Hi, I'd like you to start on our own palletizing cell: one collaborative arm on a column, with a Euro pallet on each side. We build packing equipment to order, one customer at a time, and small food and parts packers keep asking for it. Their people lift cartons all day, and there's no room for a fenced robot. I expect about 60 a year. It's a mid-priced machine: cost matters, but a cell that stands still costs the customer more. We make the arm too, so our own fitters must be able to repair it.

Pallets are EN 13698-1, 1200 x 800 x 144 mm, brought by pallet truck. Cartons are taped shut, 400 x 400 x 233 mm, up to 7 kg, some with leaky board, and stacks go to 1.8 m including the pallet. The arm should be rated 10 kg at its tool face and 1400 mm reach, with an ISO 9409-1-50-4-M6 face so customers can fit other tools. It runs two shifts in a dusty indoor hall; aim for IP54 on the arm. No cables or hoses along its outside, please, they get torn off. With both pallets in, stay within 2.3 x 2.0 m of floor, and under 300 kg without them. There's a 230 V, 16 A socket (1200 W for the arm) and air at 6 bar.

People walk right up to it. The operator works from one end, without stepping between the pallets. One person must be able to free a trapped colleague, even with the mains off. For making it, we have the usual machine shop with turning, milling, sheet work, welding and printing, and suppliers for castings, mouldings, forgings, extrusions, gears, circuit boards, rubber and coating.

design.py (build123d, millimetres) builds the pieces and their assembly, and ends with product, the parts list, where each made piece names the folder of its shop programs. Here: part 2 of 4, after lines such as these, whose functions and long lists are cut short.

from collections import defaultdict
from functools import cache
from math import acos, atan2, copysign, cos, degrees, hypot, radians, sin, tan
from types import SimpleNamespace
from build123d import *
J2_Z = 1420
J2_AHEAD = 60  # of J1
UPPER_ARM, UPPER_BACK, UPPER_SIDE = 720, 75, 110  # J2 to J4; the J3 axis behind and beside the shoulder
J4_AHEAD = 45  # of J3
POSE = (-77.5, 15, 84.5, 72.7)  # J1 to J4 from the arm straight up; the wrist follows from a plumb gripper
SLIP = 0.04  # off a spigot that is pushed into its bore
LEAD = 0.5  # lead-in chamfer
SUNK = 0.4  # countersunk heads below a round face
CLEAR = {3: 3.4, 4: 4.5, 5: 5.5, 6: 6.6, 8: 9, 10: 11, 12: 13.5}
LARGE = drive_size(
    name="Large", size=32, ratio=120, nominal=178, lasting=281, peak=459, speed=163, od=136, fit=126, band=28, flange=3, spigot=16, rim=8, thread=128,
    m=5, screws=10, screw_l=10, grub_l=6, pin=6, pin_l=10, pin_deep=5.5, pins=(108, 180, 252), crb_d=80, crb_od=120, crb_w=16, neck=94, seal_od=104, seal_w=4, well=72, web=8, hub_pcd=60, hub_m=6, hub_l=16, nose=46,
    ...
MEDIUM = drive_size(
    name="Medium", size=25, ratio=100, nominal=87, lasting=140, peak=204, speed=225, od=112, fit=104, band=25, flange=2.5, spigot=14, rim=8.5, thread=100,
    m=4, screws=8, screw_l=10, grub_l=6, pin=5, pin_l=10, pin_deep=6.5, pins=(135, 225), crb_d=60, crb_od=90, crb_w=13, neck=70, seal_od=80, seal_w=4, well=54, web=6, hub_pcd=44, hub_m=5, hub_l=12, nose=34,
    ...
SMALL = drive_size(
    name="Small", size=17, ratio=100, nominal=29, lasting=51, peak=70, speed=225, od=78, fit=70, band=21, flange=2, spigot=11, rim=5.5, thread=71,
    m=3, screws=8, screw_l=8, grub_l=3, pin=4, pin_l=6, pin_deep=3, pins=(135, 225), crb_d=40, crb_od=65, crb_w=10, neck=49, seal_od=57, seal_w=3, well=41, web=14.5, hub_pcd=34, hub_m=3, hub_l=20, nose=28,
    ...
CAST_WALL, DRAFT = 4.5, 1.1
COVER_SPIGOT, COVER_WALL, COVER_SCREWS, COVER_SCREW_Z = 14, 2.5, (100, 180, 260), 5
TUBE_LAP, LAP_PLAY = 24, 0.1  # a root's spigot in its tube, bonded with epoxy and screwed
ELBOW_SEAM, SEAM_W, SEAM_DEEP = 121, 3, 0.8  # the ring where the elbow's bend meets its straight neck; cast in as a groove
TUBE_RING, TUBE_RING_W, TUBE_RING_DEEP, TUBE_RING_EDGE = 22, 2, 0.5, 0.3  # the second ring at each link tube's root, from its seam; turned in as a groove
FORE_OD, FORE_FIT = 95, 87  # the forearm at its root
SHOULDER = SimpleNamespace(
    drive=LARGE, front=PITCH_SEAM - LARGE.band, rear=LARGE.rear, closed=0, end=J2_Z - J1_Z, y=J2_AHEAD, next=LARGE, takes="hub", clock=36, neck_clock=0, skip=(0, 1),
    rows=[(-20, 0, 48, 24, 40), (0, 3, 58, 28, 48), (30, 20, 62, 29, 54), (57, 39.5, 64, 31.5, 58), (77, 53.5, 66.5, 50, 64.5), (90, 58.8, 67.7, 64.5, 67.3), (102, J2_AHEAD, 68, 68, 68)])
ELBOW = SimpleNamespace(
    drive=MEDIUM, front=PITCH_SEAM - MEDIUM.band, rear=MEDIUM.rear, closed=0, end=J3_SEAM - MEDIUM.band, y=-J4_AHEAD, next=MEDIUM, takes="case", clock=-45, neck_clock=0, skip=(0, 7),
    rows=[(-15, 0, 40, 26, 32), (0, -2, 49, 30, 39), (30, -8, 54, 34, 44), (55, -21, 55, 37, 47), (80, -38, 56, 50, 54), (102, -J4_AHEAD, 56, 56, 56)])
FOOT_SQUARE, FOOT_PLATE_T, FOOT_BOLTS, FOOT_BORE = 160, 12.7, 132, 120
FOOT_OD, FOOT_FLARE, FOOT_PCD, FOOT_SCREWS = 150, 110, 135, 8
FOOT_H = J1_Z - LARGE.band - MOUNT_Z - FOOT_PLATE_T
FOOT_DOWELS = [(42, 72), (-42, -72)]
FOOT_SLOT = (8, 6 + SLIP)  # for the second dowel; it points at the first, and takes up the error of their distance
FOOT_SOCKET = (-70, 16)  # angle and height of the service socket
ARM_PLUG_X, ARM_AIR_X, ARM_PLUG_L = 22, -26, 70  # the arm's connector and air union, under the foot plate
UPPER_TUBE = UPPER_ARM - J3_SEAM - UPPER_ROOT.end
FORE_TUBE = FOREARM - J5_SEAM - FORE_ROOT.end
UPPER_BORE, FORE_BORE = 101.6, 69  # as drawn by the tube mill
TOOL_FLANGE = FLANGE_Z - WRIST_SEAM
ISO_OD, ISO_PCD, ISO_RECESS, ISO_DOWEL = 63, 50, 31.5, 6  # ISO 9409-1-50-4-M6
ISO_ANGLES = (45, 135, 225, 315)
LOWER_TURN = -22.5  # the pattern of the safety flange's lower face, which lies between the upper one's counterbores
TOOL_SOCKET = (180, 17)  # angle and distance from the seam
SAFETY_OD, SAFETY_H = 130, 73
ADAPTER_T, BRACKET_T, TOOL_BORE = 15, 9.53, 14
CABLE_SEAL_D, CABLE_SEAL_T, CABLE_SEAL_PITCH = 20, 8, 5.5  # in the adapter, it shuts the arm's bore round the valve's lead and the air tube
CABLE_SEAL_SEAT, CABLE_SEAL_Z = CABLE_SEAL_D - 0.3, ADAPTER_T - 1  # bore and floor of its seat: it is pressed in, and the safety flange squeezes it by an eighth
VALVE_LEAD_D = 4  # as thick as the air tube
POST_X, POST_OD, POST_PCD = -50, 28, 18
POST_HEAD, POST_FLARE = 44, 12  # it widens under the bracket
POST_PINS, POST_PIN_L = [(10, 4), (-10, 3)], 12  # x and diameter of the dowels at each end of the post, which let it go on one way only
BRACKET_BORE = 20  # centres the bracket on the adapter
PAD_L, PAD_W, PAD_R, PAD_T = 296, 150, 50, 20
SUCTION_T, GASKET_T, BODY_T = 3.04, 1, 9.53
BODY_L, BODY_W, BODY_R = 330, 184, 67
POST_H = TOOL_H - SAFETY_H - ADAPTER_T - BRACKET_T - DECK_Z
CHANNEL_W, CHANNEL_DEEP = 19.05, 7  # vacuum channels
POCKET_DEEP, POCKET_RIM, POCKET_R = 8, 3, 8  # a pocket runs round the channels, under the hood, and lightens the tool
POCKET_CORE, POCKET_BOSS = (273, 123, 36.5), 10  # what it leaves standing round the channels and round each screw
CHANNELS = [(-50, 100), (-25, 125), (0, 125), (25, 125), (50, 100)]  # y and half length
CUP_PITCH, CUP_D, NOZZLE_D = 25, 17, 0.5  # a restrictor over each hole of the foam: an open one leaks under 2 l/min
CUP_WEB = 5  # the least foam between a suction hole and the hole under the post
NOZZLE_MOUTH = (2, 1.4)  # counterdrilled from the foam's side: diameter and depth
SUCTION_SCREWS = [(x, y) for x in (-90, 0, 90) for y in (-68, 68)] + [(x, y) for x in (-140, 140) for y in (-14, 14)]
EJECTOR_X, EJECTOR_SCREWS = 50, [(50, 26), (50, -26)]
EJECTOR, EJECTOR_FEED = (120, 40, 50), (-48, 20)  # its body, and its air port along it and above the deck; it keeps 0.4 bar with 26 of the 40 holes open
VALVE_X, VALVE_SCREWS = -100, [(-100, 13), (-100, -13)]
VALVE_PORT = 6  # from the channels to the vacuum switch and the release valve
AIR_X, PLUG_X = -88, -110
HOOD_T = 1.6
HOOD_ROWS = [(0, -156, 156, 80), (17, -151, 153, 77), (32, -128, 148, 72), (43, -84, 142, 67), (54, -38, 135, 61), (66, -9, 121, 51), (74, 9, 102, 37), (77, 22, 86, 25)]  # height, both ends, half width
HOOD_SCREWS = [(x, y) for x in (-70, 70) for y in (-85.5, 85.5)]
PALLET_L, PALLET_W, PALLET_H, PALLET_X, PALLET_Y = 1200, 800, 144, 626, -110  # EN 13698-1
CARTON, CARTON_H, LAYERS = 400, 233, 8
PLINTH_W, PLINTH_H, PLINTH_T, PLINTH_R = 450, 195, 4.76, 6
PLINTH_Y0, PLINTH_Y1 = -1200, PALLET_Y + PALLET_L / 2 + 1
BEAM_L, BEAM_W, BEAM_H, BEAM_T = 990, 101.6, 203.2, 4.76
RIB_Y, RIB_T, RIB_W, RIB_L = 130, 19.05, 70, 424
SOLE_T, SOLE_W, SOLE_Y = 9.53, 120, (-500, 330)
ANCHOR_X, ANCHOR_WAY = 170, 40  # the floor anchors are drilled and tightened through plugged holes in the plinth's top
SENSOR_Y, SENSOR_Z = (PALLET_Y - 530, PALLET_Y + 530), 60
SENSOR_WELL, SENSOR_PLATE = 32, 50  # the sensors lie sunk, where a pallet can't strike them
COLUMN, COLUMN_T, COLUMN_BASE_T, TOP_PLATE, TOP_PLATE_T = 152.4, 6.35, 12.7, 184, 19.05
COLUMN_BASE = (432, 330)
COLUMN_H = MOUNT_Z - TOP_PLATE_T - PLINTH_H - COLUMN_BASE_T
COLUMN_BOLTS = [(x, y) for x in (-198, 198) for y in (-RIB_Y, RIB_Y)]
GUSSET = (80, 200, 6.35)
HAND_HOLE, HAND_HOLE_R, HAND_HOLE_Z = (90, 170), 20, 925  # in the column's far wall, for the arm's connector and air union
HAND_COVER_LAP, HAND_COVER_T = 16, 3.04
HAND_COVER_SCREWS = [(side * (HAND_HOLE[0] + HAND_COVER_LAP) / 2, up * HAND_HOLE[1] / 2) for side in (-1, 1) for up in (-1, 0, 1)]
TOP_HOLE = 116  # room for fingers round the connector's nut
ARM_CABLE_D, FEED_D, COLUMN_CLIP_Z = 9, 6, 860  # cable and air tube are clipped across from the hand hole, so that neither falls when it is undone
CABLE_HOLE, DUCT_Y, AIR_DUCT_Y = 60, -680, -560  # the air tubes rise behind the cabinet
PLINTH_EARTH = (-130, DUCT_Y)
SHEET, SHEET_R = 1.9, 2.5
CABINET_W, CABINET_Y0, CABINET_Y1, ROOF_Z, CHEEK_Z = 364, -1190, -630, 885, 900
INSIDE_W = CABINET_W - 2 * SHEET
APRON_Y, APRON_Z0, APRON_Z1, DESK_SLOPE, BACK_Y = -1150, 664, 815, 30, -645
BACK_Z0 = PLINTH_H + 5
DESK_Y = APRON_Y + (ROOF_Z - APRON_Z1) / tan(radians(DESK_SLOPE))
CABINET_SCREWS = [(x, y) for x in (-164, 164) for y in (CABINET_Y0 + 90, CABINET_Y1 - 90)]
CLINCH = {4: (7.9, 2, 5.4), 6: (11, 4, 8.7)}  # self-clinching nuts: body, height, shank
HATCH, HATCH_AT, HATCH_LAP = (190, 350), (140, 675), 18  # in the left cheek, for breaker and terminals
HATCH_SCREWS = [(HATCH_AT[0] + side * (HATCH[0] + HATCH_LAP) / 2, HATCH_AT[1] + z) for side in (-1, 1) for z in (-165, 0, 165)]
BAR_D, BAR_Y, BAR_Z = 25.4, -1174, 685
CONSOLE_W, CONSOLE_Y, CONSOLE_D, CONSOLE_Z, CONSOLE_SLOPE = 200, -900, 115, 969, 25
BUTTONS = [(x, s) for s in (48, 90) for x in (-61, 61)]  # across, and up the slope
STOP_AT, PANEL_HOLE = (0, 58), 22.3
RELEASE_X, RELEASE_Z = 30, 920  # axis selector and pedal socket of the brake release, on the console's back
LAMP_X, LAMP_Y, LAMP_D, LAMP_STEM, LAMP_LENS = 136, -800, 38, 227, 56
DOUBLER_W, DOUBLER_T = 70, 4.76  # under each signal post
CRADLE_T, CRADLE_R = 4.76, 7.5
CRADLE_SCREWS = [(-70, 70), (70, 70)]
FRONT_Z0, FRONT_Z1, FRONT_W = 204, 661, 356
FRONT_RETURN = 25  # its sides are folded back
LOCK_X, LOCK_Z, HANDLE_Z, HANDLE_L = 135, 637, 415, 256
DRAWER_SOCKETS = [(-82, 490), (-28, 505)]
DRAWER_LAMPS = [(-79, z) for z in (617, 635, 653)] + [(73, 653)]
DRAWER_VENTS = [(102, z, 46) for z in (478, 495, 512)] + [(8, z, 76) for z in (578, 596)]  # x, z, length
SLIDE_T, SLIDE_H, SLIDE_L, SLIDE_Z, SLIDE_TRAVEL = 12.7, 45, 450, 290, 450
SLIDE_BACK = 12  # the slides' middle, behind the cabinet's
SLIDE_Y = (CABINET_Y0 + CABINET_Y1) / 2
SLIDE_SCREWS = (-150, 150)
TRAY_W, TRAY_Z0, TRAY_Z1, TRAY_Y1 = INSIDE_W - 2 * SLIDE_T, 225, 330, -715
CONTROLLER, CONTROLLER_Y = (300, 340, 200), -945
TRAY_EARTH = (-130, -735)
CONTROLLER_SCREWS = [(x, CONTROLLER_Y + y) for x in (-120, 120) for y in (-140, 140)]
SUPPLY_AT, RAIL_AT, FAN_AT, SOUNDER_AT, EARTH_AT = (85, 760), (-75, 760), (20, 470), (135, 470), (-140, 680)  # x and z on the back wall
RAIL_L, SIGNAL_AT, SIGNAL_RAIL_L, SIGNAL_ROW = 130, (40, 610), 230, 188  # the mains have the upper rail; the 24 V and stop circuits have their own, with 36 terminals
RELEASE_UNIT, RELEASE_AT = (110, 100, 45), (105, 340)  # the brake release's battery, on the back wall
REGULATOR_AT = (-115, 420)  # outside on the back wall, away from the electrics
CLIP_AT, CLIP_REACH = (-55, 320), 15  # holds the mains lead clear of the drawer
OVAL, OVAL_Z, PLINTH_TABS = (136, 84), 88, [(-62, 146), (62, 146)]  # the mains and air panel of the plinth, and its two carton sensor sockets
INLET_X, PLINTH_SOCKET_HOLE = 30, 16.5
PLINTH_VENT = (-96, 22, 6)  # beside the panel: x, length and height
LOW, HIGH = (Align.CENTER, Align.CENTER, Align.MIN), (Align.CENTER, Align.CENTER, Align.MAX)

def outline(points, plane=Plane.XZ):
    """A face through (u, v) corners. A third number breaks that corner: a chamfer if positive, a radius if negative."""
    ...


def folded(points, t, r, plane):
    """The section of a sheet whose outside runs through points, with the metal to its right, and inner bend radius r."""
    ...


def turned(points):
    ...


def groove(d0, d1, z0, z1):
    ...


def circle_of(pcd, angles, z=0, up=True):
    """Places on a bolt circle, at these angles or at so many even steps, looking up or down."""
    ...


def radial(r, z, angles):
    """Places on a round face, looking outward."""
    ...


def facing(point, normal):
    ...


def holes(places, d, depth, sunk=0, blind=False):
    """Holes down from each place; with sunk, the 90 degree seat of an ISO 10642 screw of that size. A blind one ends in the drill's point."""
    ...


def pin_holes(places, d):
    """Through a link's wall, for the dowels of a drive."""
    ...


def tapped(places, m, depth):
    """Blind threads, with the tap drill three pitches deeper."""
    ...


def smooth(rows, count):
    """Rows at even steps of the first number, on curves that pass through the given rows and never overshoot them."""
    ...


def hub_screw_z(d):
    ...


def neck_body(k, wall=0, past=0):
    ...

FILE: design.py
def neck_frame(k):
    """At the neck's end face, with z pointing out of it."""
    return Location(Plane((k.end, k.y, 0), x_dir=(0, 1, 0), z_dir=(1, 0, 0)))


def neck_skin(k):
    if k is not ELBOW:
        return neck_body(k)
    r, z = k.next.od / 2, ELBOW_SEAM - k.end
    return neck_body(k).cut(neck_frame(k) * Solid.revolve(outline([(r - SEAM_DEEP, z), (r + SEAM_DEEP, z - SEAM_W), (r + SEAM_DEEP, z + SEAM_W)]), 360, Axis.Z))


def barrel_radius(k, z):
    """The barrel is widest at the mould's parting, and comes down to its drive's diameter at both ends."""
    return k.drive.od / 2 + max(k.front, k.rear) * tan(radians(DRAFT)) * (1 - (z / k.front if z > 0 else -z / k.rear))


def barrel_body(k):
    return Solid.revolve(outline([(0, k.front), (k.drive.od / 2, k.front), (barrel_radius(k, 0), 0), (k.drive.od / 2, -k.rear, -k.closed), (0, -k.rear)]), 360, Axis.Z)


def barrel_seat(k):
    return k.drive.spigot + 1 if k.closed else k.drive.seat


def neck_seat(k):
    return k.next.spigot + 0.5 if k.takes == "hub" else k.next.seat


def barrel_room(k):
    """The cored room of the barrel, between its bored seats."""
    seat, r, z = k.drive.fit / 2, k.drive.fit / 2 + 0.3, k.front - barrel_seat(k)
    far = [(r, CAST_WALL - k.rear, CAST_WALL - k.closed), (0, CAST_WALL - k.rear)] if k.closed else [(r, COVER_SPIGOT + 3 - k.rear), (seat, COVER_SPIGOT + 1 - k.rear), (seat, -k.rear - 4), (0, -k.rear - 4)]
    return Solid.revolve(outline([(0, k.front + 4), (seat, k.front + 4), (seat, z), (r, z - 2), *far]), 360, Axis.Z)


def neck_liner(k):
    """The metal at the neck's end that its seat or spigot is cut from."""
    r = (k.rows[-1][2] if k.rows else k.next.od / 2) - 2
    if k.takes == "tube":
        fit, bore = (k.fit - LAP_PLAY) / 2, k.fit / 2 - 8
        points = [(bore, TUBE_LAP), (fit, TUBE_LAP, LEAD), (fit, 0), (r, 0), (r, -14), (bore, -4)]
    else:
        points = [(k.next.fit / 2 - 2, 0), (r, 0), (r, -neck_seat(k) - 4), (k.next.fit / 2 - 2, -neck_seat(k) + 2)]
    return neck_frame(k) * Solid.revolve(outline(points), 360, Axis.Z)


def round_barrel(k, angles):
    d = k.drive
    z = k.front - hub_screw_z(d) if k.closed else k.front + d.band + d.z_screws
    return radial(barrel_radius(k, z) - SUNK, z, angles)


def barrel_screws(k):
    return round_barrel(k, [a for i, a in enumerate(k.drive.angles) if i not in k.skip])


def barrel_pins(k):
    return round_barrel(k, [a + k.clock for a in k.drive.pins])


def barrel_plugs(k):
    """The case's holes that lie under the neck and get no screw; set screws keep the gear's grease in."""
    d = k.drive
    return radial(d.fit / 2 - 0.5, k.front + d.band + d.z_screws, [d.angles[i] for i in k.skip])


def round_neck(k, angles):
    d = k.next
    return [neck_frame(k) * at for at in radial(d.od / 2 - SUNK, -hub_screw_z(d) if k.takes == "hub" else d.band + d.z_screws, angles)]


def neck_screws(k):
    if k.takes == "tube":
        return [neck_frame(k) * at for at in radial(k.fit / 2, TUBE_LAP / 2, k.next.angles)]
    return round_neck(k, k.next.angles)


def neck_pins(k):
    return [] if k.takes == "tube" else round_neck(k, [a + k.neck_clock for a in k.next.pins])


def cover_screws(k):
    z = COVER_SCREW_Z - k.rear
    return [] if k.closed else radial(barrel_radius(k, z) - SUNK, z, COVER_SCREWS)


def make_housing(k):
    d, n = k.drive, k.next
    with BuildPart() as housing:
        add(barrel_body(k))
        add(neck_skin(k))
        add(neck_body(k, CAST_WALL, 1), mode=Mode.SUBTRACT)
        if k.takes == "tube" or k is SHOULDER:
            add(neck_liner(k))
        add(barrel_room(k), mode=Mode.SUBTRACT)
        mouths = [(Pos(0, 0, k.front), d.fit, 1)] + [(Pos(0, 0, -k.rear) * Rot(180, 0, 0), d.fit, 1)] * (not k.closed) + [(neck_frame(k), n.fit, neck_seat(k))] * (k.takes != "tube")
        for at, bore, deep in mouths:  # seats, with their lead-ins
            add(at * Solid.revolve(outline([(0, 1), (bore / 2 + LEAD + 1, 1), (bore / 2, -LEAD), (bore / 2, -deep), (0, -deep)]), 360, Axis.Z), mode=Mode.SUBTRACT)
        holes(barrel_screws(k), CLEAR[d.m], 7, sunk=d.m)
        holes(neck_screws(k), *((n.m, 9.5) if k.takes == "tube" else (CLEAR[n.m], 7, n.m)))
        pin_holes(barrel_pins(k), d)
        pin_holes(neck_pins(k), n)
        if not k.closed:
            holes(cover_screws(k), CLEAR[3], 7, sunk=3)
    return housing.part


def foot_profile():
    top, fit = LARGE.od / 2, LARGE.fit / 2
    return [(FOOT_BORE / 2, 0, LEAD), (FOOT_OD / 2, 0, LEAD), (FOOT_OD / 2, 28), (top + 1.5, FOOT_FLARE), (top, FOOT_H - 20), (top, FOOT_H, 0.3), (fit, FOOT_H, LEAD), (fit, 65), (FOOT_BORE / 2, 55)]


def foot_screws(angles=LARGE.angles):
    return radial(LARGE.od / 2 - SUNK, FOOT_H + LARGE.band + LARGE.z_screws, angles)


def foot_socket():
    return radial(FOOT_OD / 2, FOOT_SOCKET[1], FOOT_SOCKET[:1])


def make_foot():
    with BuildPart() as foot:
        turned(foot_profile())
        holes(foot_screws(), CLEAR[LARGE.m], 7, sunk=LARGE.m)
        pin_holes(foot_screws(LARGE.pins), LARGE)
        holes(foot_socket(), 12, 17)
        tapped(circle_of(FOOT_PCD, FOOT_SCREWS, up=False), 6, 12)
    return foot.part


FOOT_BOLT_PLACES = [(x, y) for x in (-FOOT_BOLTS / 2, FOOT_BOLTS / 2) for y in (-FOOT_BOLTS / 2, FOOT_BOLTS / 2)]


def at_xy(points, z, up=True):
    return [Pos(x, y, z) * Rot(0 if up else 180, 0, 0) for x, y in points]


def foot_slot():
    x, y = FOOT_DOWELS[1]
    return Pos(x, y) * Rot(0, 0, degrees(atan2(y, x)))


def make_foot_plate():
    """One dowel places it on the column, in a reamed hole; the other only clocks it, in a slot."""
    with BuildPart() as plate:
        with BuildSketch():
            RectangleRounded(FOOT_SQUARE, FOOT_SQUARE, 12)
            with Locations(foot_slot()):
                SlotOverall(*FOOT_SLOT, mode=Mode.SUBTRACT)
        extrude(amount=FOOT_PLATE_T)
        for x, m in ((ARM_PLUG_X, 20), (ARM_AIR_X, 12)):
            holes([Pos(x, 0, FOOT_PLATE_T)], m, FOOT_PLATE_T)
        holes(at_xy(FOOT_BOLT_PLACES, FOOT_PLATE_T), CLEAR[10], FOOT_PLATE_T)
        holes(at_xy(FOOT_DOWELS[:1], FOOT_PLATE_T), 6, FOOT_PLATE_T)
        holes(circle_of(FOOT_PCD, FOOT_SCREWS, SUNK, up=False), CLEAR[6], FOOT_PLATE_T, sunk=6)
    return plate.part


def upper_tube_profile():
    r, fit, bore, lap = MEDIUM.od / 2, MEDIUM.fit / 2, UPPER_BORE / 2, TUBE_LAP + 2
    return [(fit, 0, LEAD), (r, 0, 0.3), (r, UPPER_TUBE, 0.3), (fit, UPPER_TUBE, LEAD), (fit, UPPER_TUBE - lap), (bore, UPPER_TUBE - lap - 2), (bore, lap + 2), (fit, lap)]


def upper_tube_screws():
    r = MEDIUM.od / 2 - SUNK
    return radial(r, TUBE_LAP / 2, [a + 90 for a in MEDIUM.angles]) + radial(r, UPPER_TUBE - hub_screw_z(MEDIUM), MEDIUM.angles)


def tip_pins(d, length):
    """At a tube's far end, where the hub of a roll drive sits."""
    return radial(d.od / 2 - SUNK, length - hub_screw_z(d), d.pins)


def tube_ring(od):
    """The groove's root diameter, and its two sides."""
    return od - 2 * TUBE_RING_DEEP, TUBE_RING, TUBE_RING + TUBE_RING_W


def ring_groove(od):
    """Cuts it, with both its edges broken."""
    (root, z0, z1), r, edge = tube_ring(od), od / 2, TUBE_RING_EDGE
    revolve(outline([(root / 2, z0), (r - edge, z0), (r + edge, z0 - 2 * edge), (r + edge, z1 + 2 * edge), (r - edge, z1), (root / 2, z1)]), Axis.Z, mode=Mode.SUBTRACT)


def make_upper_tube():
    with BuildPart() as tube:
        turned(upper_tube_profile())
        ring_groove(MEDIUM.od)
        holes(upper_tube_screws(), CLEAR[4], 6, sunk=4)
        pin_holes(tip_pins(MEDIUM, UPPER_TUBE), MEDIUM)
    return tube.part


def fore_tube_profile():
    root, tip, lap = FORE_OD / 2, SMALL.od / 2, TUBE_LAP + 2
    return [(FORE_FIT / 2, 0, LEAD), (root, 0, 0.3), (root, lap), (tip, FORE_TUBE - 14), (tip, FORE_TUBE, 0.3), (SMALL.fit / 2, FORE_TUBE, LEAD), (SMALL.fit / 2, FORE_TUBE - 14), (FORE_BORE / 2, FORE_TUBE - 15),
            (FORE_BORE / 2, 140), (FORE_FIT / 2 - 2.5, 125), (FORE_FIT / 2, lap)]


def fore_tube_screws():
    return radial(FORE_OD / 2 - SUNK, TUBE_LAP / 2, MEDIUM.angles), radial(SMALL.od / 2 - SUNK, FORE_TUBE - hub_screw_z(SMALL), SMALL.angles)


def make_fore_tube():
    with BuildPart() as tube:
        turned(fore_tube_profile())
        ring_groove(FORE_OD)
        root, tip = fore_tube_screws()
        holes(root, CLEAR[4], 6, sunk=4)
        holes(tip, CLEAR[3], 6, sunk=3)
        pin_holes(tip_pins(SMALL, FORE_TUBE), SMALL)
    return tube.part


def tool_flange_profile():
    r, fit, top = SMALL.od / 2, SMALL.fit / 2, TOOL_FLANGE
    return [(fit, 0, LEAD), (r, 0, 0.3), (r, top - 3, 1), (ISO_OD / 2, top - 3), (ISO_OD / 2, top, LEAD), (ISO_RECESS / 2, top, LEAD), (ISO_RECESS / 2, top - 6), (TOOL_BORE / 2, top - 6, LEAD),
            (TOOL_BORE / 2, top - 13, LEAD), (fit - 4, top - 13), (fit - 4, SMALL.spigot + 0.5), (fit, SMALL.spigot + 0.5)]


def tool_flange_screws(angles=SMALL.angles):
    return radial(SMALL.od / 2 - SUNK, hub_screw_z(SMALL), angles)


def tool_socket():
    return radial(SMALL.od / 2, TOOL_SOCKET[1], TOOL_SOCKET[:1])


def make_tool_flange():
    with BuildPart() as flange:
        turned(tool_flange_profile())
        holes(tool_flange_screws(), CLEAR[3], 5, sunk=3)
        pin_holes(tool_flange_screws(SMALL.pins), SMALL)
        holes(tool_socket(), 8, 9)
        holes(circle_of(ISO_PCD, ISO_ANGLES, TOOL_FLANGE), 6, 13)
        holes(circle_of(ISO_PCD, [0], TOOL_FLANGE), ISO_DOWEL, 13)
    return flange.part


# ================================================================ the tool
def lower_screws(z=0, up=True):
    return circle_of(ISO_PCD, [a + LOWER_TURN for a in ISO_ANGLES], z, up)


def lower_dowel(z=0, up=True):
    return circle_of(ISO_PCD, [LOWER_TURN], z, up)


def post_pins(x, z, up=True):
    """Place and diameter of the two dowels at an end of the post, whose axis stands at x."""
    return [(at_xy([(x + offset, 0)], z, up), d) for offset, d in POST_PINS]


def make_safety_flange():
    """A padded ring that trips when the tool is pushed aside. Both faces are ISO 9409-1-50-4-M6; its top is at z = SAFETY_H."""
    r, top = SAFETY_OD / 2, SAFETY_H
    with BuildPart() as flange:
        turned([(TOOL_BORE / 2, 6), (ISO_RECESS / 2, 6), (ISO_RECESS / 2, 0, LEAD), (44, 0), (44, 3), (r, 3, -5), (r, top - 3, -5), (44, top - 3), (44, top), (ISO_RECESS / 2 - 0.02, top), (ISO_RECESS / 2 - 0.02, top + 4, LEAD), (TOOL_BORE / 2, top + 4)])
        for z in (22, 50):  # seams of the pad
            groove(SAFETY_OD - 2, SAFETY_OD, z, z + 1.5)
        heads = [at for z in (13, top - 14) for at in radial(r, z, range(30, 360, 60))]  # the pad's sunk screws
        holes(heads, 7, 1.5)
        with BuildSketch(*[Plane(at * Pos(0, 0, -1.5)) for at in heads]):
            RegularPolygon(1.25, 6, major_radius=False)
        extrude(amount=-2, mode=Mode.SUBTRACT)
        holes(circle_of(ISO_PCD, ISO_ANGLES, up=False), 11, top - 10)
        holes(circle_of(ISO_PCD, ISO_ANGLES, up=False), CLEAR[6], top)
        holes(lower_screws(up=False), 6, 14)
        holes(lower_dowel(up=False), ISO_DOWEL, 8)
        holes(circle_of(ISO_PCD, [0], top), ISO_DOWEL, 7)
    return flange.part


def adapter_profile():
    below, above = (BRACKET_BORE - SLIP) / 2, (ISO_RECESS - SLIP) / 2
    return [(TOOL_BORE / 2, -5, LEAD), (below, -5, LEAD), (below, 0), (ISO_OD / 2, 0, LEAD), (ISO_OD / 2, ADAPTER_T, LEAD), (above, ADAPTER_T), (above, ADAPTER_T + 5, LEAD),
            (CABLE_SEAL_SEAT / 2, ADAPTER_T + 5, LEAD), (CABLE_SEAL_SEAT / 2, CABLE_SEAL_Z), (TOOL_BORE / 2, CABLE_SEAL_Z, LEAD)]


def make_adapter():
    """Its spigots centre it in the safety flange and the bracket, and a diamond pin in each end of its reamed hole clocks them."""
    with BuildPart() as adapter:
        turned(adapter_profile())
        holes(lower_screws(ADAPTER_T), CLEAR[6], ADAPTER_T)
        holes(lower_dowel(ADAPTER_T), ISO_DOWEL, ADAPTER_T)
    return adapter.part


def make_cable_seal():
    """Each hole is slit to the rim, so that it goes onto a finished lead; the slits close under the squeeze, and are left out"""
    with BuildPart() as seal:
        Cylinder(CABLE_SEAL_D / 2, CABLE_SEAL_T, align=LOW)
        holes(circle_of(CABLE_SEAL_PITCH, (90, 270), CABLE_SEAL_T), VALVE_LEAD_D, CABLE_SEAL_T)
    return seal.part


def make_bracket():
    with BuildPart() as bracket:
        with BuildSketch():
            Circle(ISO_OD / 2 + 3)
            with Locations((POST_X / 2, 0)):
                SlotCenterToCenter(-POST_X, 54)
            Circle(BRACKET_BORE / 2, mode=Mode.SUBTRACT)
        extrude(amount=BRACKET_T)
        holes(lower_screws(BRACKET_T), CLEAR[6], BRACKET_T)
        for places, d in [(lower_dowel(BRACKET_T), ISO_DOWEL)] + post_pins(POST_X, BRACKET_T):
            holes(places, d, BRACKET_T)
        holes([Pos(POST_X, 0, 0) * at for at in circle_of(POST_PCD, ISO_ANGLES, BRACKET_T)], CLEAR[5], BRACKET_T)
    return bracket.part


def post_profile():
    return [(0, 0), (POST_OD / 2, 0, LEAD), (POST_OD / 2, POST_H - POST_FLARE, -10), (POST_HEAD / 2, POST_H - 3), (POST_HEAD / 2, POST_H, LEAD), (0, POST_H)]


def make_post():
    with BuildPart() as post:
        turned(post_profile())
        tapped(circle_of(POST_PCD, ISO_ANGLES, POST_H) + circle_of(POST_PCD, ISO_ANGLES, up=False), 5, 13)
        for places, d in post_pins(0, POST_H) + post_pins(0, 0, up=False):
            holes(places, d, POST_PIN_L / 2 + 2, blind=True)
    return post.part


def channel_runs():
    """Middle lines of the vacuum channels, which stop short of the screws on the deck. One crosses them all under the ejector."""
    runs = [((EJECTOR_X + 30, CHANNELS[0][0]), (EJECTOR_X + 30, CHANNELS[-1][0])), ((-15, CHANNELS[0][0]), (-15, CHANNELS[-1][0]))]
    for y, half in CHANNELS:
        runs.append(((-half, y), (half, y)) if abs(y) > 30 else ((-15, y), (half, y)) if y == 0 else ((EJECTOR_X + 22, y), (half, y)))
    return runs + [((-15, y), (25, y)) for y in (-25, 25)] + [((-80, -50), (-80, 50)), ((-122, 0), (-80, 0)), ((-122, -25), (-122, 25))]


def cups():
    """Where a suction hole lies over a channel, and clear of the hole under the post."""
    lines = [Edge.make_line(a, b) for a, b in channel_runs()]
    grid = [(CUP_PITCH * i, y) for y, half in CHANNELS for i in range(-half // CUP_PITCH, half // CUP_PITCH + 1)]
    return [p for p in grid if min(line.distance_to(Vector(*p)) for line in lines) < CHANNEL_W / 2 - 2 and hypot(p[0] - POST_X, p[1]) > (POST_OD + CUP_D) / 2 + CUP_WEB]


def deck_screws():
    post = [Pos(POST_X, 0, BODY_T) * at for at in circle_of(POST_PCD, ISO_ANGLES)]
    return post, at_xy(EJECTOR_SCREWS + VALVE_SCREWS + HOOD_SCREWS, BODY_T)


def deck_pocket():
    """The ring between the body's rim and its core. Each screw keeps a boss, blended into the nearer wall."""
    with BuildSketch() as core:
        RectangleRounded(*POCKET_CORE)
        for x, y in SUCTION_SCREWS:
            SlotArc(Edge.make_line((x, y), (x, 0) if abs(y) > POCKET_CORE[1] / 2 else (0, y)), POCKET_BOSS)
        offset(amount=POCKET_R)
        offset(amount=-POCKET_R)
    with BuildSketch() as pocket:
        RectangleRounded(BODY_L - 2 * POCKET_RIM, BODY_W - 2 * POCKET_RIM, BODY_R - POCKET_RIM)
        with Locations(*HOOD_SCREWS):
            Circle(POCKET_BOSS / 2, mode=Mode.SUBTRACT)
        offset(amount=-POCKET_R)
        offset(amount=POCKET_R)
        add(core.sketch, mode=Mode.SUBTRACT)
    return pocket.sketch


def make_gripper_body():
    with BuildPart() as body:
        with BuildSketch():
            RectangleRounded(BODY_L, BODY_W, BODY_R)
        extrude(amount=BODY_T)
        with BuildSketch():
            for a, b in channel_runs():
                SlotArc(Edge.make_line(a, b), CHANNEL_W)
        extrude(amount=CHANNEL_DEEP, mode=Mode.SUBTRACT)
        extrude(Pos(0, 0, BODY_T) * deck_pocket(), -POCKET_DEEP, mode=Mode.SUBTRACT)
        holes([Pos(EJECTOR_X, 0, BODY_T)], 12, BODY_T)
        for places, d in [([Pos(VALVE_X, 0, BODY_T)], VALVE_PORT)] + post_pins(POST_X, BODY_T):
            holes(places, d, BODY_T)
        post, deck = deck_screws()
        holes(post, CLEAR[5], BODY_T)
        holes(deck + at_xy(SUCTION_SCREWS, BODY_T), 4, BODY_T)
    return body.part


def make_gasket():
    with BuildPart() as gasket:
        with BuildSketch():
            RectangleRounded(PAD_L, PAD_W, PAD_R)
            with Locations(*cups()):
                Circle(4, mode=Mode.SUBTRACT)
            with Locations(*SUCTION_SCREWS):
                Circle(4.6, mode=Mode.SUBTRACT)
        extrude(amount=GASKET_T)
        holes([Pos(POST_X, 0, GASKET_T)], POST_OD, GASKET_T)  # the post's screws go in through gasket, plate and foam
    return gasket.part


def make_suction_plate():
    with BuildPart() as plate:
        with BuildSketch():
            RectangleRounded(PAD_L, PAD_W, PAD_R)
        extrude(amount=SUCTION_T)
        holes([Pos(POST_X, 0, SUCTION_T)], POST_OD, SUCTION_T)
        holes(at_xy(cups(), SUCTION_T), NOZZLE_D, SUCTION_T)
        holes(at_xy(cups(), 0, up=False), *NOZZLE_MOUTH, blind=True)
        holes(at_xy(SUCTION_SCREWS, 0, up=False), CLEAR[4], SUCTION_T, sunk=4)
    return plate.part


def make_foam_pad():
    with BuildPart() as pad:
        with BuildSketch():
            RectangleRounded(PAD_L, PAD_W, PAD_R)
            with Locations(*cups()):
                Circle(CUP_D / 2, mode=Mode.SUBTRACT)
        extrude(amount=PAD_T)
        holes([Pos(POST_X, 0, PAD_T)], POST_OD, PAD_T)
    return pad.part


def hood_body(wall=0):
    """The dome, outside or less its wall, lofted through level outlines."""
    rows, wires = [row[1:] for row in smooth([(k, *row) for k, row in enumerate(HOOD_ROWS)], 29)], []
    for i, (z, x0, x1, half) in enumerate(rows):
        a, b = rows[max(i - 1, 0)], rows[min(i + 1, len(rows) - 1)]
        lean = [(q - p) / (b[0] - a[0]) for p, q in zip(a[1:], b[1:])]
        drop = wall * z / rows[-1][0]
        less = [wall * hypot(1, s) - abs(s) * drop for s in lean]
        x0, x1, half, power = x0 + less[0], x1 - less[1], half - less[2], 2 / 2.8
        points = [((x0 + x1) / 2 + (x1 - x0) / 2 * copysign(abs(cos(t)) ** power, cos(t)), half * copysign(abs(sin(t)) ** power, sin(t)), z - drop) for t in (radians(15 * n + 7.5) for n in range(24))]
        wires.append(Wire([Edge.make_spline(points, periodic=True, parameters=list(range(25)))]))
    return Solid.make_loft(wires)


HOOD_HOLES = [(POST_X, POST_OD + 2), (AIR_X, 17), (PLUG_X, 15)]


def make_hood():
    with BuildPart() as hood:
        add(hood_body())
        with BuildSketch():
            RectangleRounded(BODY_L, BODY_W, BODY_R)
        extrude(amount=HOOD_T)
        add(hood_body(HOOD_T), mode=Mode.SUBTRACT)
        for x, d in HOOD_HOLES:
            holes([Pos(x, 0, 70)], d, 60)
        holes(at_xy(HOOD_SCREWS, HOOD_T), CLEAR[4], HOOD_T)
    return hood.part


def make_ejector():
    length, width, height = EJECTOR
    with BuildPart() as ejector:
        with BuildSketch():
            RectangleRounded(length, width, 4)
        extrude(amount=height)
        with BuildSketch():
            RectangleRounded(20, 62, 4)
        extrude(amount=6)
        holes(at_xy([(x - EJECTOR_X, y) for x, y in EJECTOR_SCREWS], 6), CLEAR[4], 6)
        holes([Rot(180, 0, 0)], 12, 40)  # suction port
        groove(14.8, 20.2, 0, 1.6)  # for a cord of 2, squeezed by a fifth
        holes([facing((length / 2, 0, 30), (1, 0, 0))], 20, length / 2)  # silenced exhaust
        holes([facing((EJECTOR_FEED[0], width / 2, EJECTOR_FEED[1]), (0, 1, 0))], 4, width / 2 + 3)  # feed
        holes([facing((EJECTOR_FEED[0], 0, EJECTOR_FEED[1]), (-1, 0, 0))], 3, -EJECTOR_FEED[0])  # the three nozzles, as one bore
    return ejector.part


def make_valve():
    """Supply and release valves and the vacuum switch in one block, with the air fitting and the M12 plug on top, and the vacuum port in its foot."""
    with BuildPart() as valve:
        with BuildSketch():
            RectangleRounded(42, 36, 4)
        extrude(amount=6)
        with BuildSketch():
            RectangleRounded(42, 18, 4)
        extrude(amount=26)
        for x, d, top in ((AIR_X, 14, 66), (PLUG_X, 12, 54)):
            with Locations((x - VALVE_X, 0, 26)):
                Cylinder(d / 2, top - 26 - 6, align=LOW)
                Cylinder(d / 2 - 1.5, top - 26, align=LOW)
        holes([Pos(AIR_X - VALVE_X, 0, 66)], 4, 50)
        holes([Rot(180, 0, 0)], VALVE_PORT, 14)
        groove(7.8, 13.2, 0, 1.6)  # for a cord of 2, squeezed by a fifth
        holes(at_xy([(x - VALVE_X, y) for x, y in VALVE_SCREWS], 6), CLEAR[4], 6)
    return valve.part


# ================================================================ the station; sheet pieces are drawn where they stand
def along_y(y):
    return Plane.XZ.offset(-y)


def plinth_outline():
    return [(-PLINTH_W / 2, 0), (-PLINTH_W / 2, PLINTH_H), (PLINTH_W / 2, PLINTH_H), (PLINTH_W / 2, 0)]


def sensor_places(sunk=PLINTH_T):
    return [facing((side * (PLINTH_W / 2 - sunk), y, SENSOR_Z), (side, 0, 0)) for side in (-1, 1) for y in SENSOR_Y]


def anchor_ways():
    return at_xy([(x, y) for x in (-ANCHOR_X, ANCHOR_X) for y in SOLE_Y], PLINTH_H)

def make_plinth():
    with BuildPart() as plinth:
        extrude(folded(plinth_outline(), PLINTH_T, PLINTH_R, along_y(PLINTH_Y0 + PLINTH_T)), PLINTH_Y1 - PLINTH_Y0 - PLINTH_T, dir=(0, 1, 0))
        holes(at_xy([(0, 0), (0, DUCT_Y), (0, AIR_DUCT_Y)], PLINTH_H), CABLE_HOLE, PLINTH_T)
        holes(at_xy(COLUMN_BOLTS, PLINTH_H), CLEAR[12], PLINTH_T + 1)
        holes(at_xy(CABINET_SCREWS, PLINTH_H), CLINCH[6][2], PLINTH_T)
        holes(at_xy([PLINTH_EARTH], PLINTH_H), CLEAR[4], PLINTH_T)
        holes(anchor_ways(), ANCHOR_WAY, PLINTH_T)
        holes(sensor_places(0), SENSOR_WELL, PLINTH_T)
    return plinth.part


def make_sensor_plate():
    """Behind a well of the plinth; the sensor screws in from outside."""
    with BuildPart() as plate:
        with BuildSketch():
            RectangleRounded(SENSOR_PLATE, SENSOR_PLATE, 5)
        extrude(amount=-PLINTH_T)
        holes([Location()], 18, PLINTH_T)
    return plate.part


def plinth_sockets():
    return [facing((x, PLINTH_Y0, z), (0, -1, 0)) for x, z in PLINTH_TABS]


def inlet_places():
    return [facing((x, PLINTH_Y0, OVAL_Z), (0, -1, 0)) for x in (-INLET_X, INLET_X)]


def make_plinth_front():
    with BuildPart() as front:
        corner = -PLINTH_R - PLINTH_T
        extrude(outline([(x, z, corner if z else 0) for x, z in plinth_outline()], along_y(PLINTH_Y0)), PLINTH_T, dir=(0, 1, 0))
        holes(plinth_sockets(), PLINTH_SOCKET_HOLE, PLINTH_T)
        holes(inlet_places(), 20.2, PLINTH_T)
        with BuildSketch(along_y(PLINTH_Y0)):
            with Locations((PLINTH_VENT[0], OVAL_Z)):
                SlotOverall(*PLINTH_VENT[1:])
        extrude(amount=-PLINTH_T, mode=Mode.SUBTRACT)
    return front.part


def make_inlet_guard():
    """A raised oval rim round the mains and air inlets."""
    with BuildPart() as guard:
        with BuildSketch(along_y(PLINTH_Y0)):
            with Locations((0, OVAL_Z)):
                SlotOverall(*OVAL)
                SlotOverall(OVAL[0] - 20, OVAL[1] - 20, mode=Mode.SUBTRACT)
        extrude(amount=SOLE_T)
    return guard.part


def make_sole():
    """Ties the plinth's legs together on the floor, and takes two anchors."""
    with BuildPart() as sole:
        Box(PLINTH_W - 2 * PLINTH_T, SOLE_W, SOLE_T, align=LOW)
        holes(at_xy([(-ANCHOR_X, 0), (ANCHOR_X, 0)], SOLE_T), 18, SOLE_T)
    return sole.part


def make_rib():
    """Under the plinth's top, tapped for the column's bolts."""
    with BuildPart() as rib:
        Box(RIB_L, RIB_W, RIB_T, align=HIGH)
        holes(at_xy([(x, 0) for x, y in COLUMN_BOLTS if y > 0], 0), 12, RIB_T)
    return rib.part


def box_section(w, h, t):
    with BuildSketch() as section:
        RectangleRounded(w, h, 2 * t)
        RectangleRounded(w - 2 * t, h - 2 * t, t, mode=Mode.SUBTRACT)
    return section.sketch


def make_beam():
    with BuildPart() as beam:
        extrude(Plane.YZ * box_section(BEAM_W, BEAM_H, BEAM_T), BEAM_L / 2, both=True)
        holes([facing((0, -BEAM_W / 2, 0), (0, -1, 0))], 8, BEAM_T)  # vent for welding
    return beam.part


def make_beam_end():
    with BuildPart() as end:
        with BuildSketch():
            RectangleRounded(BEAM_W - BEAM_T, BEAM_H - BEAM_T, 1.5 * BEAM_T)
        extrude(amount=BEAM_T)
    return end.part


COLUMN_AT = Pos(0, 0, PLINTH_H + COLUMN_BASE_T)


def in_column(x, z, y):
    """A place at the height z over the floor, looking toward the far end."""
    return COLUMN_AT.inverse() * Location(Plane((x, y, z), x_dir=(1, 0, 0), z_dir=(0, 1, 0)))


HAND_HOLE_AT = in_column(0, HAND_HOLE_Z, COLUMN / 2)


def column_clips():
    """Inside the near wall; each clip reaches outward from its screw, to its cable."""
    return [in_column(x - copysign(CLIP_REACH, x), COLUMN_CLIP_Z, COLUMN_T - COLUMN / 2) * Rot(0, 0, 180 * (x < 0)) for x in (ARM_PLUG_X, ARM_AIR_X)]


def hand_cover_screws(z=0):
    return [HAND_HOLE_AT * at for at in at_xy(HAND_COVER_SCREWS, z)]


def make_column():
    with BuildPart() as column:
        extrude(box_section(COLUMN, COLUMN, COLUMN_T), COLUMN_H)
        with BuildSketch(Plane(HAND_HOLE_AT)):
            RectangleRounded(*HAND_HOLE, HAND_HOLE_R)
        extrude(amount=-COLUMN_T, mode=Mode.SUBTRACT)
        holes(hand_cover_screws(), 5, COLUMN_T)
        holes(column_clips(), 4, COLUMN_T)
    return column.part


def make_hand_cover():
    with BuildPart() as cover:
        with BuildSketch():
            RectangleRounded(*[side + 2 * HAND_COVER_LAP for side in HAND_HOLE], 10)
        extrude(amount=HAND_COVER_T)
        holes(at_xy(HAND_COVER_SCREWS, HAND_COVER_T), CLEAR[5], HAND_COVER_T)
    return cover.part


def make_column_base():
    with BuildPart() as base:
        with BuildSketch():
            RectangleRounded(*COLUMN_BASE, 15)
        extrude(amount=COLUMN_BASE_T)
        holes([Pos(0, 0, COLUMN_BASE_T)], CABLE_HOLE + 16, COLUMN_BASE_T)  # clears the plinth's grommet
        holes(at_xy(COLUMN_BOLTS, COLUMN_BASE_T), CLEAR[12], COLUMN_BASE_T)
    return base.part


def make_gusset():
    w, h, t = GUSSET
    with BuildPart() as gusset:
        extrude(outline([(10, 0), (w, 0), (w, 15), (15, h), (0, h), (0, 10)], Plane.XY), t, dir=(0, 0, 1))
    return gusset.part


def make_top_plate():
    with BuildPart() as plate:
        with BuildSketch():
            RectangleRounded(TOP_PLATE, TOP_PLATE, 10)
        extrude(amount=TOP_PLATE_T)
        holes([Pos(0, 0, TOP_PLATE_T)], TOP_HOLE, TOP_PLATE_T)
        holes(at_xy(FOOT_BOLT_PLACES, TOP_PLATE_T), 10, TOP_PLATE_T)
        holes(at_xy(FOOT_DOWELS, TOP_PLATE_T), 6, 12, blind=True)
    return plate.part


def on_cheek(y, z):
    return Location(Plane((-CABINET_W / 2, y, z), x_dir=(0, 1, 0), z_dir=(-1, 0, 0)))


def make_cheek(hatch=False):
    """The cabinet's left side, about the middle of its depth; the right one has no hatch, and is turned round."""
    x, depth = -CABINET_W / 2, CABINET_Y1 - CABINET_Y0
    with BuildPart() as cheek:
        extrude(folded([(x + 32, PLINTH_H), (x, PLINTH_H), (x, CHEEK_Z), (x + 18, CHEEK_Z)], SHEET, SHEET_R, Plane.XZ), depth / 2, both=True)
        holes(at_xy([(a, b - SLIDE_Y) for a, b in CABINET_SCREWS if a < 0], PLINTH_H + SHEET), CLEAR[6], SHEET)
        holes([on_cheek(y, SLIDE_Z) for y in SLIDE_SCREWS], CLEAR[4], SHEET)
        if hatch:
            with BuildSketch(Plane(on_cheek(*HATCH_AT))):
                RectangleRounded(*HATCH, 12)
            extrude(amount=-SHEET, mode=Mode.SUBTRACT)
            holes([on_cheek(*p) for p in HATCH_SCREWS], CLINCH[4][2], SHEET)
    return cheek.part


def make_hatch_cover():
    with BuildPart() as cover:
        with BuildSketch():
            RectangleRounded(HATCH[0] + 2 * HATCH_LAP, HATCH[1] + 2 * HATCH_LAP, 12)
        extrude(amount=SHEET)
        holes(at_xy([(y - HATCH_AT[0], z - HATCH_AT[1]) for y, z in HATCH_SCREWS], SHEET), CLEAR[5], SHEET)
    return cover.part


def make_doubler():
    """Leads a knock on a signal post into the cheek and the console's side."""
    with BuildPart() as doubler:
        Box(INSIDE_W - 2 * LAMP_X, DOUBLER_W, DOUBLER_T, align=HIGH)
        holes([Location()], PANEL_HOLE, DOUBLER_T)
    return doubler.part


def rail_holes(length):
    return [(10 - length / 2, 0), (length / 2 - 10, 0)]


DESK = Location(Plane((0, APRON_Y, APRON_Z1), x_dir=(1, 0, 0), z_dir=(0, -sin(radians(DESK_SLOPE)), cos(radians(DESK_SLOPE)))))
PANEL = Location(Plane((0, CONSOLE_Y, CONSOLE_Z), x_dir=(1, 0, 0), z_dir=(0, -sin(radians(CONSOLE_SLOPE)), cos(radians(CONSOLE_SLOPE)))))
BACK_FIXINGS = {"supply": (SUPPLY_AT, [(-55, 0), (55, 0)]), "rail": (RAIL_AT, rail_holes(RAIL_L)), "signals": (SIGNAL_AT, rail_holes(SIGNAL_RAIL_L)),
                "fan": (FAN_AT, [(x, z) for x in (-52.5, 52.5) for z in (-52.5, 52.5)]), "regulator": (REGULATOR_AT, [(0, -20), (0, 20)]), "earth": (EARTH_AT, [(0, 0)]), "clip": (CLIP_AT, [(0, 0)]),
                "release": (RELEASE_AT, [(x, z) for x in (-45, 45) for z in (-40, 40)])}


def on_back(at, inside=False):
    """A place on the cabinet's back wall, looking out of it or into the cabinet."""
    return Location(Plane((at[0], BACK_Y - SHEET * inside, at[1]), x_dir=(1, 0, 0), z_dir=(0, -1 if inside else 1, 0)))


def back_screws(what, inside=False):
    (x, z), offsets = BACK_FIXINGS[what]
    return [on_back((x + a, z + b), inside) for a, b in offsets]


def make_shell():
    """Apron, desk, roof and back wall in one."""
    path = [(APRON_Y, APRON_Z0), (APRON_Y, APRON_Z1), (DESK_Y, ROOF_Z), (BACK_Y, ROOF_Z), (BACK_Y, BACK_Z0)]
    with BuildPart() as shell:
        extrude(folded(path, SHEET, SHEET_R, Plane.YZ), INSIDE_W / 2, both=True)
        with BuildSketch(Plane.XY.offset(ROOF_Z)):  # under the console
            with Locations((0, CONSOLE_Y + CONSOLE_D / 2 + 20)):
                RectangleRounded(CONSOLE_W - 24, CONSOLE_D + 16 - 60, 6)
            with Locations((0, CONSOLE_Y + CONSOLE_D / 2)):
                RectangleRounded(CONSOLE_W - 24, CONSOLE_D - 20, 6)
        extrude(amount=-SHEET, mode=Mode.SUBTRACT)
        with BuildSketch(Plane(on_back(FAN_AT))):  # grille of the fan
            with GridLocations(1, 10, 1, 9):
                SlotOverall(84, 6)
        extrude(amount=-SHEET, mode=Mode.SUBTRACT)
        holes(at_xy([(-LAMP_X, LAMP_Y), (LAMP_X, LAMP_Y)], ROOF_Z) + [on_back(SOUNDER_AT)], PANEL_HOLE, SHEET)
        holes([at for what in BACK_FIXINGS for at in back_screws(what)] + [DESK * at for at in at_xy(CRADLE_SCREWS, 0)], CLEAR[4], SHEET)
    return shell.part


def make_cross_bar():
    with BuildPart() as bar:
        with BuildSketch(Plane.YZ):
            Circle(BAR_D / 2)
            Circle(BAR_D / 2 - 2, mode=Mode.SUBTRACT)
        extrude(amount=INSIDE_W / 2, both=True)
        holes([Pos(0, 0, -BAR_D / 2) * Rot(180, 0, 0)], 3, 3)  # vent for welding
    return bar.part


def console_outline():
    return [(CONSOLE_Y, ROOF_Z), (CONSOLE_Y, CONSOLE_Z), (CONSOLE_Y + CONSOLE_D, CONSOLE_Z + CONSOLE_D * tan(radians(CONSOLE_SLOPE))), (CONSOLE_Y + CONSOLE_D, ROOF_Z)]


def release_places():
    return [facing((x, CONSOLE_Y + CONSOLE_D, RELEASE_Z), (0, 1, 0)) for x in (-RELEASE_X, RELEASE_X)]


def make_console():
    with BuildPart() as console:
        extrude(folded(console_outline(), SHEET, SHEET_R, Plane.YZ), CONSOLE_W / 2 - SHEET, both=True)
        holes([PANEL * at for at in at_xy(BUTTONS + [STOP_AT], 0)] + release_places(), PANEL_HOLE, SHEET)
    return console.part


def make_console_side():
    with BuildPart() as side:
        extrude(outline([(y, z, 0 if z == ROOF_Z else -SHEET - SHEET_R) for y, z in console_outline()], Plane.YZ), SHEET, dir=(1, 0, 0))
    return side.part


def make_cradle():
    """Holds the teach pendant on the desk: a lip and two fingers, two tabs down the apron, and a hook for its cable. It lies on z = 0, with y up the slope."""
    t, r = CRADLE_T, CRADLE_R
    right = [(52, -2), (58, -2), (58, 8), (120, 8), (124, 22), (162, 22, -5), (162, 38, -5), (129, 38), (146, 122), (160, 142, -5), (160, 166, -5), (146, 166), (128, 128), (117, 128), (117, 150), (103, 150), (103, 128)]
    left = [(-x, *rest) for x, *rest in right[:4] + [(146, 122)] + right[9:]]
    with BuildPart() as cradle:
        extrude(outline([(34, 14), (34, -2)] + right + left[::-1] + [(-34, -2), (-34, 14)], Plane.XY), t, dir=(0, 0, 1))
        drop = radians(90 - DESK_SLOPE)
        for side in (-1, 1):
            extrude(folded([(-10 - 30 * cos(drop), t - 30 * sin(drop)), (-10, t), (-2, t)], t, r, Plane.YZ.offset(side * 46)), 12, both=True)
            extrude(folded([(150, t), (158, t), (158, 52)], t, r, Plane.YZ.offset(side * 110)), 7, both=True)
        extrude(folded([(6, 30), (6, t), (14, t)], t, r, Plane.YZ), 28, both=True)
        holes(at_xy(CRADLE_SCREWS, t), CLEAR[4], t)
    return cradle.part


def on_front(x, z):
    return Location(Plane((x, APRON_Y, z), x_dir=(1, 0, 0), z_dir=(0, -1, 0)))


def make_drawer_front():
    with BuildPart() as front:
        side, back = FRONT_W / 2, APRON_Y + FRONT_RETURN
        extrude(folded([(side, back), (side, APRON_Y), (-side, APRON_Y), (-side, back)], SHEET, SHEET_R, Plane.XY.offset(FRONT_Z0)), FRONT_Z1 - FRONT_Z0, dir=(0, 0, 1))
        with BuildSketch(along_y(APRON_Y)):
            for x, z, length in DRAWER_VENTS:
                with Locations((x, z)):
                    SlotOverall(length, 5)
        extrude(amount=-SHEET, mode=Mode.SUBTRACT)
        holes([on_front(x, LOCK_Z) for x in (-LOCK_X, LOCK_X)], 19.2, SHEET)
        holes([on_front(x, HANDLE_Z) for x in (-HANDLE_L / 2, HANDLE_L / 2)], CLEAR[5], SHEET)
        holes([on_front(*p) for p in DRAWER_SOCKETS], 16.2, SHEET)
        holes([on_front(*p) for p in DRAWER_LAMPS], 6.2, SHEET)
    return front.part


def tray_screws():
    return [facing((side * (TRAY_W / 2 - SHEET), SLIDE_Y + y * 0.8, SLIDE_Z), (-side, 0, 0)) for side in (-1, 1) for y in SLIDE_SCREWS]


def make_tray():
    x = TRAY_W / 2
    with BuildPart() as tray:
        extrude(folded([(x, TRAY_Z1), (x, TRAY_Z0), (-x, TRAY_Z0), (-x, TRAY_Z1)], SHEET, SHEET_R, along_y(APRON_Y + SHEET)), TRAY_Y1 - APRON_Y - SHEET, dir=(0, 1, 0))
        holes(tray_screws(), CLEAR[4], SHEET)
        holes(at_xy(CONTROLLER_SCREWS, TRAY_Z0 + SHEET), CLEAR[5], SHEET)
        holes(at_xy([TRAY_EARTH], TRAY_Z0 + SHEET), CLEAR[4], SHEET)
    return tray.part


# ================================================================ the station's bought pieces
def make_slide(rail):
    """One of the three rails of a full-extension slide, along y; the outer one's back lies on z = 0. Each runs half the travel on the one before; the balls are left out."""
    h, front, run = SLIDE_H / 2, SLIDE_BACK + 15 - SLIDE_L / 2, SLIDE_TRAVEL / 2
    half = {"outer": [(h, 0), (h, 10), (h - 6, 10), (h - 6, 8), (h - 3, 8), (h - 3, 4)],
            "middle": [(h - 3.1, 4.2), (h - 3.1, 7.9), (h - 6.2, 7.9), (h - 6.2, 11), (11, 11), (11, 9), (13.5, 9), (13.5, 6)],
            "inner": [(13.4, 6.1), (13.4, 8.9), (10.8, 8.9), (10.8, SLIDE_T)]}[rail]
    lug, track = {"outer": ((9, 4), None), "middle": ((-7, 6), (9, 4)), "inner": (None, (-7, 6))}[rail]
    with BuildPart() as member:
        extrude(outline(half + [(-x, z) for x, z in half[::-1]], along_y(SLIDE_BACK)), SLIDE_L / 2, both=True)
        if lug:  # stops the next rail at both ends of its track
            with Locations((lug[0], front, lug[1])):
                Box(5, 10, 1.2, align=LOW)
        if track:
            with Locations((track[0], front + run / 2, track[1])):
                Box(6, run + 10, 1.4, align=LOW, mode=Mode.SUBTRACT)
        if rail == "outer":
            holes(at_xy([(0, y) for y in SLIDE_SCREWS], 4), 4, 4)
        elif rail == "middle":
            with Locations((0, SLIDE_BACK, 4)):  # passes the tips of the outer rail's screws
                Box(6, SLIDE_L, 0.9, align=LOW, mode=Mode.SUBTRACT)
        else:
            holes(at_xy([(0, y * 0.8) for y in SLIDE_SCREWS], SLIDE_T), 4, 7)
    return member.part


def make_handle():
    x = HANDLE_L / 2
    with BuildPart() as handle:
        with BuildLine(Plane.XZ) as path:
            FilletPolyline((-x, 0), (-x, 34), (x, 34), (x, 0), radius=16)
        with BuildSketch():
            with Locations((-x, 0)):
                Circle(6)
        sweep(path=path.line)
        holes(at_xy([(-x, 0), (x, 0)], 0, up=False), 5, 12)
    return handle.part


def make_lock_plug():
    with BuildPart() as plug:
        turned([(0, -19), (5.9, -19), (5.9, 2.2), (8, 2.2), (8, 5), (0, 5)])
        with Locations((0, 0, 5)):
            Box(2, 9, 3, align=HIGH, mode=Mode.SUBTRACT)  # keyway
        holes([Pos(0, 0, -19) * Rot(180, 0, 0)], 4, 9)
    return plug.part


def make_lock_body():
    with BuildPart() as body:
        turned([(6, -18.8), (9.5, -18.8), (9.5, 0), (14, 0), (14, 2), (11, 5), (8.2, 5), (8.2, 2), (6, 2)])
    return body.part


def make_lock_tongue():
    """Cranked forward to lie behind the apron; it points along y."""
    reach = APRON_Z0 + 6 - LOCK_Z
    with BuildPart() as tongue:
        extrude(outline([(-9, -21), (20, -21), (20, -5), (reach, -5), (reach, -3), (18, -3), (18, -19), (-9, -19)], Plane.YZ), 8, both=True)
        holes([Pos(0, 0, -19)], CLEAR[4], 2)
    return tongue.part


def make_unit(size, fixings, m, deep=10):
    """The case of an electrical unit, standing on z = 0 with its threads there."""
    with BuildPart() as unit:
        with BuildSketch():
            RectangleRounded(size[0], size[1], 3)
        extrude(amount=size[2])
        holes(at_xy(fixings, 0, up=False), m, deep)
    return unit.part


def make_controller():
    w, depth, h = CONTROLLER
    with BuildPart() as controller:
        add(make_unit(CONTROLLER, [(x, y - CONTROLLER_Y) for x, y in CONTROLLER_SCREWS], 5))
        with Locations(*[(x, depth / 2, h - 40) for x in (-90, -30, 30, 90)]):  # sockets: mains, arm, safety, signals
            Box(44, 12, 26, align=(Align.CENTER, Align.MIN, Align.CENTER))
        with Locations(*[(0, -depth / 2, z) for z in range(40, h - 20, 20)]):  # louvres
            Box(200, 4, 6, mode=Mode.SUBTRACT)
    return controller.part


def make_fan():
    with BuildPart() as fan:
        add(make_unit((120, 120, 25), BACK_FIXINGS["fan"][1], 4))
        groove(46, 114, 3, 25)
        with PolarLocations(40, 4, start_angle=45):  # between its struts
            Cylinder(15, 3, align=LOW, mode=Mode.SUBTRACT)
    return fan.part


def make_rail(length):
    """IEC 60715, 35 x 7.5."""
    with BuildPart() as rail:
        extrude(outline([(-13.5, 0), (13.5, 0), (13.5, 6.5), (17.5, 6.5), (17.5, 7.5), (12.5, 7.5), (12.5, 1), (-12.5, 1), (-12.5, 7.5), (-17.5, 7.5), (-17.5, 6.5), (-13.5, 6.5)], Plane.YZ), length / 2, both=True)
        holes(at_xy(rail_holes(length), 1), CLEAR[4], 1)
    return rail.part


def make_rail_unit(width, height, depth):
    """A breaker or a row of terminals, whose foot clips round the rail."""
    h = height / 2
    with BuildPart() as unit:
        extrude(outline([(-h, 4), (-16.9, 4), (-16.9, 6.5), (-17.5, 6.5), (-17.5, 7.5), (17.5, 7.5), (17.5, 6.5), (16.9, 6.5), (16.9, 4), (h, 4), (h, 0.7 * depth), (h / 2, 0.7 * depth), (h / 2, depth), (-h / 2, depth),
                         (-h / 2, 0.7 * depth), (-h, 0.7 * depth)], Plane.YZ), width / 2, both=True)
    return unit.part


def make_regulator():
    with BuildPart() as regulator:
        add(make_unit((44, 60, 44), BACK_FIXINGS["regulator"][1], 4))
        with Locations(Pos(0, -15, 28) * Rot(90, 0, 0)):  # knob above, filter bowl below
            Cylinder(15, 160)
    return regulator.part


def make_lug():
    with BuildPart() as lug:
        with BuildSketch():
            Circle(4.5)
            Rectangle(14, 4, align=(Align.MIN, Align.CENTER))
            Circle(2.15, mode=Mode.SUBTRACT)
        extrude(amount=0.8)
        with Locations(Pos(12, 0, 2) * Rot(0, 90, 0)):  # crimp barrel
            Cylinder(2.2, 8)
    return lug.part


def clip_rise(d):
    """From the wall to the middle of a clipped cable."""
    return d / 2 + 2.2


def make_p_clip(d):
    with BuildPart() as clip:
        with BuildSketch(Plane.XZ):
            with Locations((-5, 0)):
                Rectangle(CLIP_REACH + 5, 1.6, align=(Align.MIN, Align.MIN))
            with Locations((CLIP_REACH, clip_rise(d))):
                Circle(d / 2 + 2)
                Circle(d / 2, mode=Mode.SUBTRACT)
        extrude(amount=6, both=True)
        holes([Pos(0, 0, 1.6)], CLEAR[4], 1.6)
    return clip.part


def make_grommet():
    r = CABLE_HOLE / 2
    with BuildPart() as grommet:
        turned([(r - 2, 1.5, 0.5), (r + 3, 1.5, 0.5), (r + 3, 0), (r, 0), (r, -PLINTH_T), (r + 0.7, -PLINTH_T), (r - 0.5, -PLINTH_T - 2), (r - 2, -PLINTH_T - 2)])
    return grommet.part


def make_hole_plug():
    r = ANCHOR_WAY / 2
    with BuildPart() as plug:
        turned([(0, 1.5), (r + 3, 1.5, 0.5), (r + 3, 0), (r, 0), (r, -PLINTH_T), (r + 0.7, -PLINTH_T), (r - 0.5, -PLINTH_T - 2), (r - 2, -PLINTH_T - 2), (r - 2, 0), (0, 0)])
    return plug.part


def make_arm_plug():
    """On the cable in the column; its nut is screwed over the socket under the arm's foot."""
    with BuildPart() as plug:
        turned([(11.5, 6), (13.5, 6, LEAD), (13.5, 26, 1), (12, 26), (12, ARM_PLUG_L - 12), (8, ARM_PLUG_L), (0, ARM_PLUG_L), (0, 20), (11.5, 20)])
    return plug.part


def make_pedal():
    """Stands on z = 0; its treadle slopes down along -y."""
    with BuildPart() as pedal:
        extrude(outline([(-57, 0), (57, 0), (57, 45, 4), (20, 45, 4), (-57, 18, 4)], Plane.YZ), 40, both=True)
    return pedal.part


def make_lens():
    with BuildPart() as lens:
        turned([(0, 0), (LAMP_D / 2, 0), (LAMP_D / 2, LAMP_LENS, -3), (0, LAMP_LENS)])
    return lens.part


def make_pallet():
    x, y = PALLET_W / 2, PALLET_L / 2
    with BuildPart() as pallet:
        for at, w in ((50 - x, 100), (0, 145), (x - 50, 100)):
            with Locations((at, 0, 0)):
                Box(w, PALLET_L, 22, align=LOW)
            with Locations(*[(at, b, 22) for b in (72.5 - y, 0, y - 72.5)]):
                Box(w, 145, 78, align=LOW)
        with Locations(*[(0, b, 100) for b in (72.5 - y, 0, y - 72.5)]):
            Box(PALLET_W, 145, 22, align=LOW)
        for at, w in ((72.5 - x, 145), (-164, 100), (0, 145), (164, 100), (x - 72.5, 145)):
            with Locations((at, 0, 122)):
                Box(w, PALLET_L, 22, align=LOW)
    return pallet.part


def make_carton():
    """Its contents are left out."""
    with BuildPart() as carton:
        Box(CARTON - 3, CARTON - 3, CARTON_H, align=LOW)
        chamfer(carton.edges(), 3)
        with Locations((0, 0, 4)):
            Box(CARTON - 11, CARTON - 11, CARTON_H - 8, align=LOW, mode=Mode.SUBTRACT)
    return carton.part


# ================================================================ where the links stand
def wrist_angles(forearm):
    """J5, J6 and J7 that bring the gripper plumb, with its length along x."""
    seen = lambda frame, way: (frame.inverse() * Pos(frame.position + Vector(way))).position
    down = seen(forearm, (0, 0, -1))
    roll, pitch = degrees(atan2(down.Y, down.X)), degrees(acos(down.Z))
    x = seen(forearm * Rot(0, 0, roll) * Rot(0, pitch, 0), (1, 0, 0))
    return roll, pitch, degrees(atan2(x.Y, x.X))


LINK1 = Pos(0, 0, J2_Z) * Rot(0, 0, POSE[0])
LINK2 = LINK1 * Pos(J2_AHEAD, 0, 0) * Rot(0, POSE[1], 0)
UPPER_AXIS = LINK2 * Pos(-UPPER_BACK, UPPER_SIDE, 0)
LINK3 = UPPER_AXIS * Pos(0, 0, UPPER_ARM) * Rot(0, 0, POSE[2])
LINK4 = LINK3 * Pos(J4_AHEAD, 0, 0) * Rot(0, POSE[3], 0)
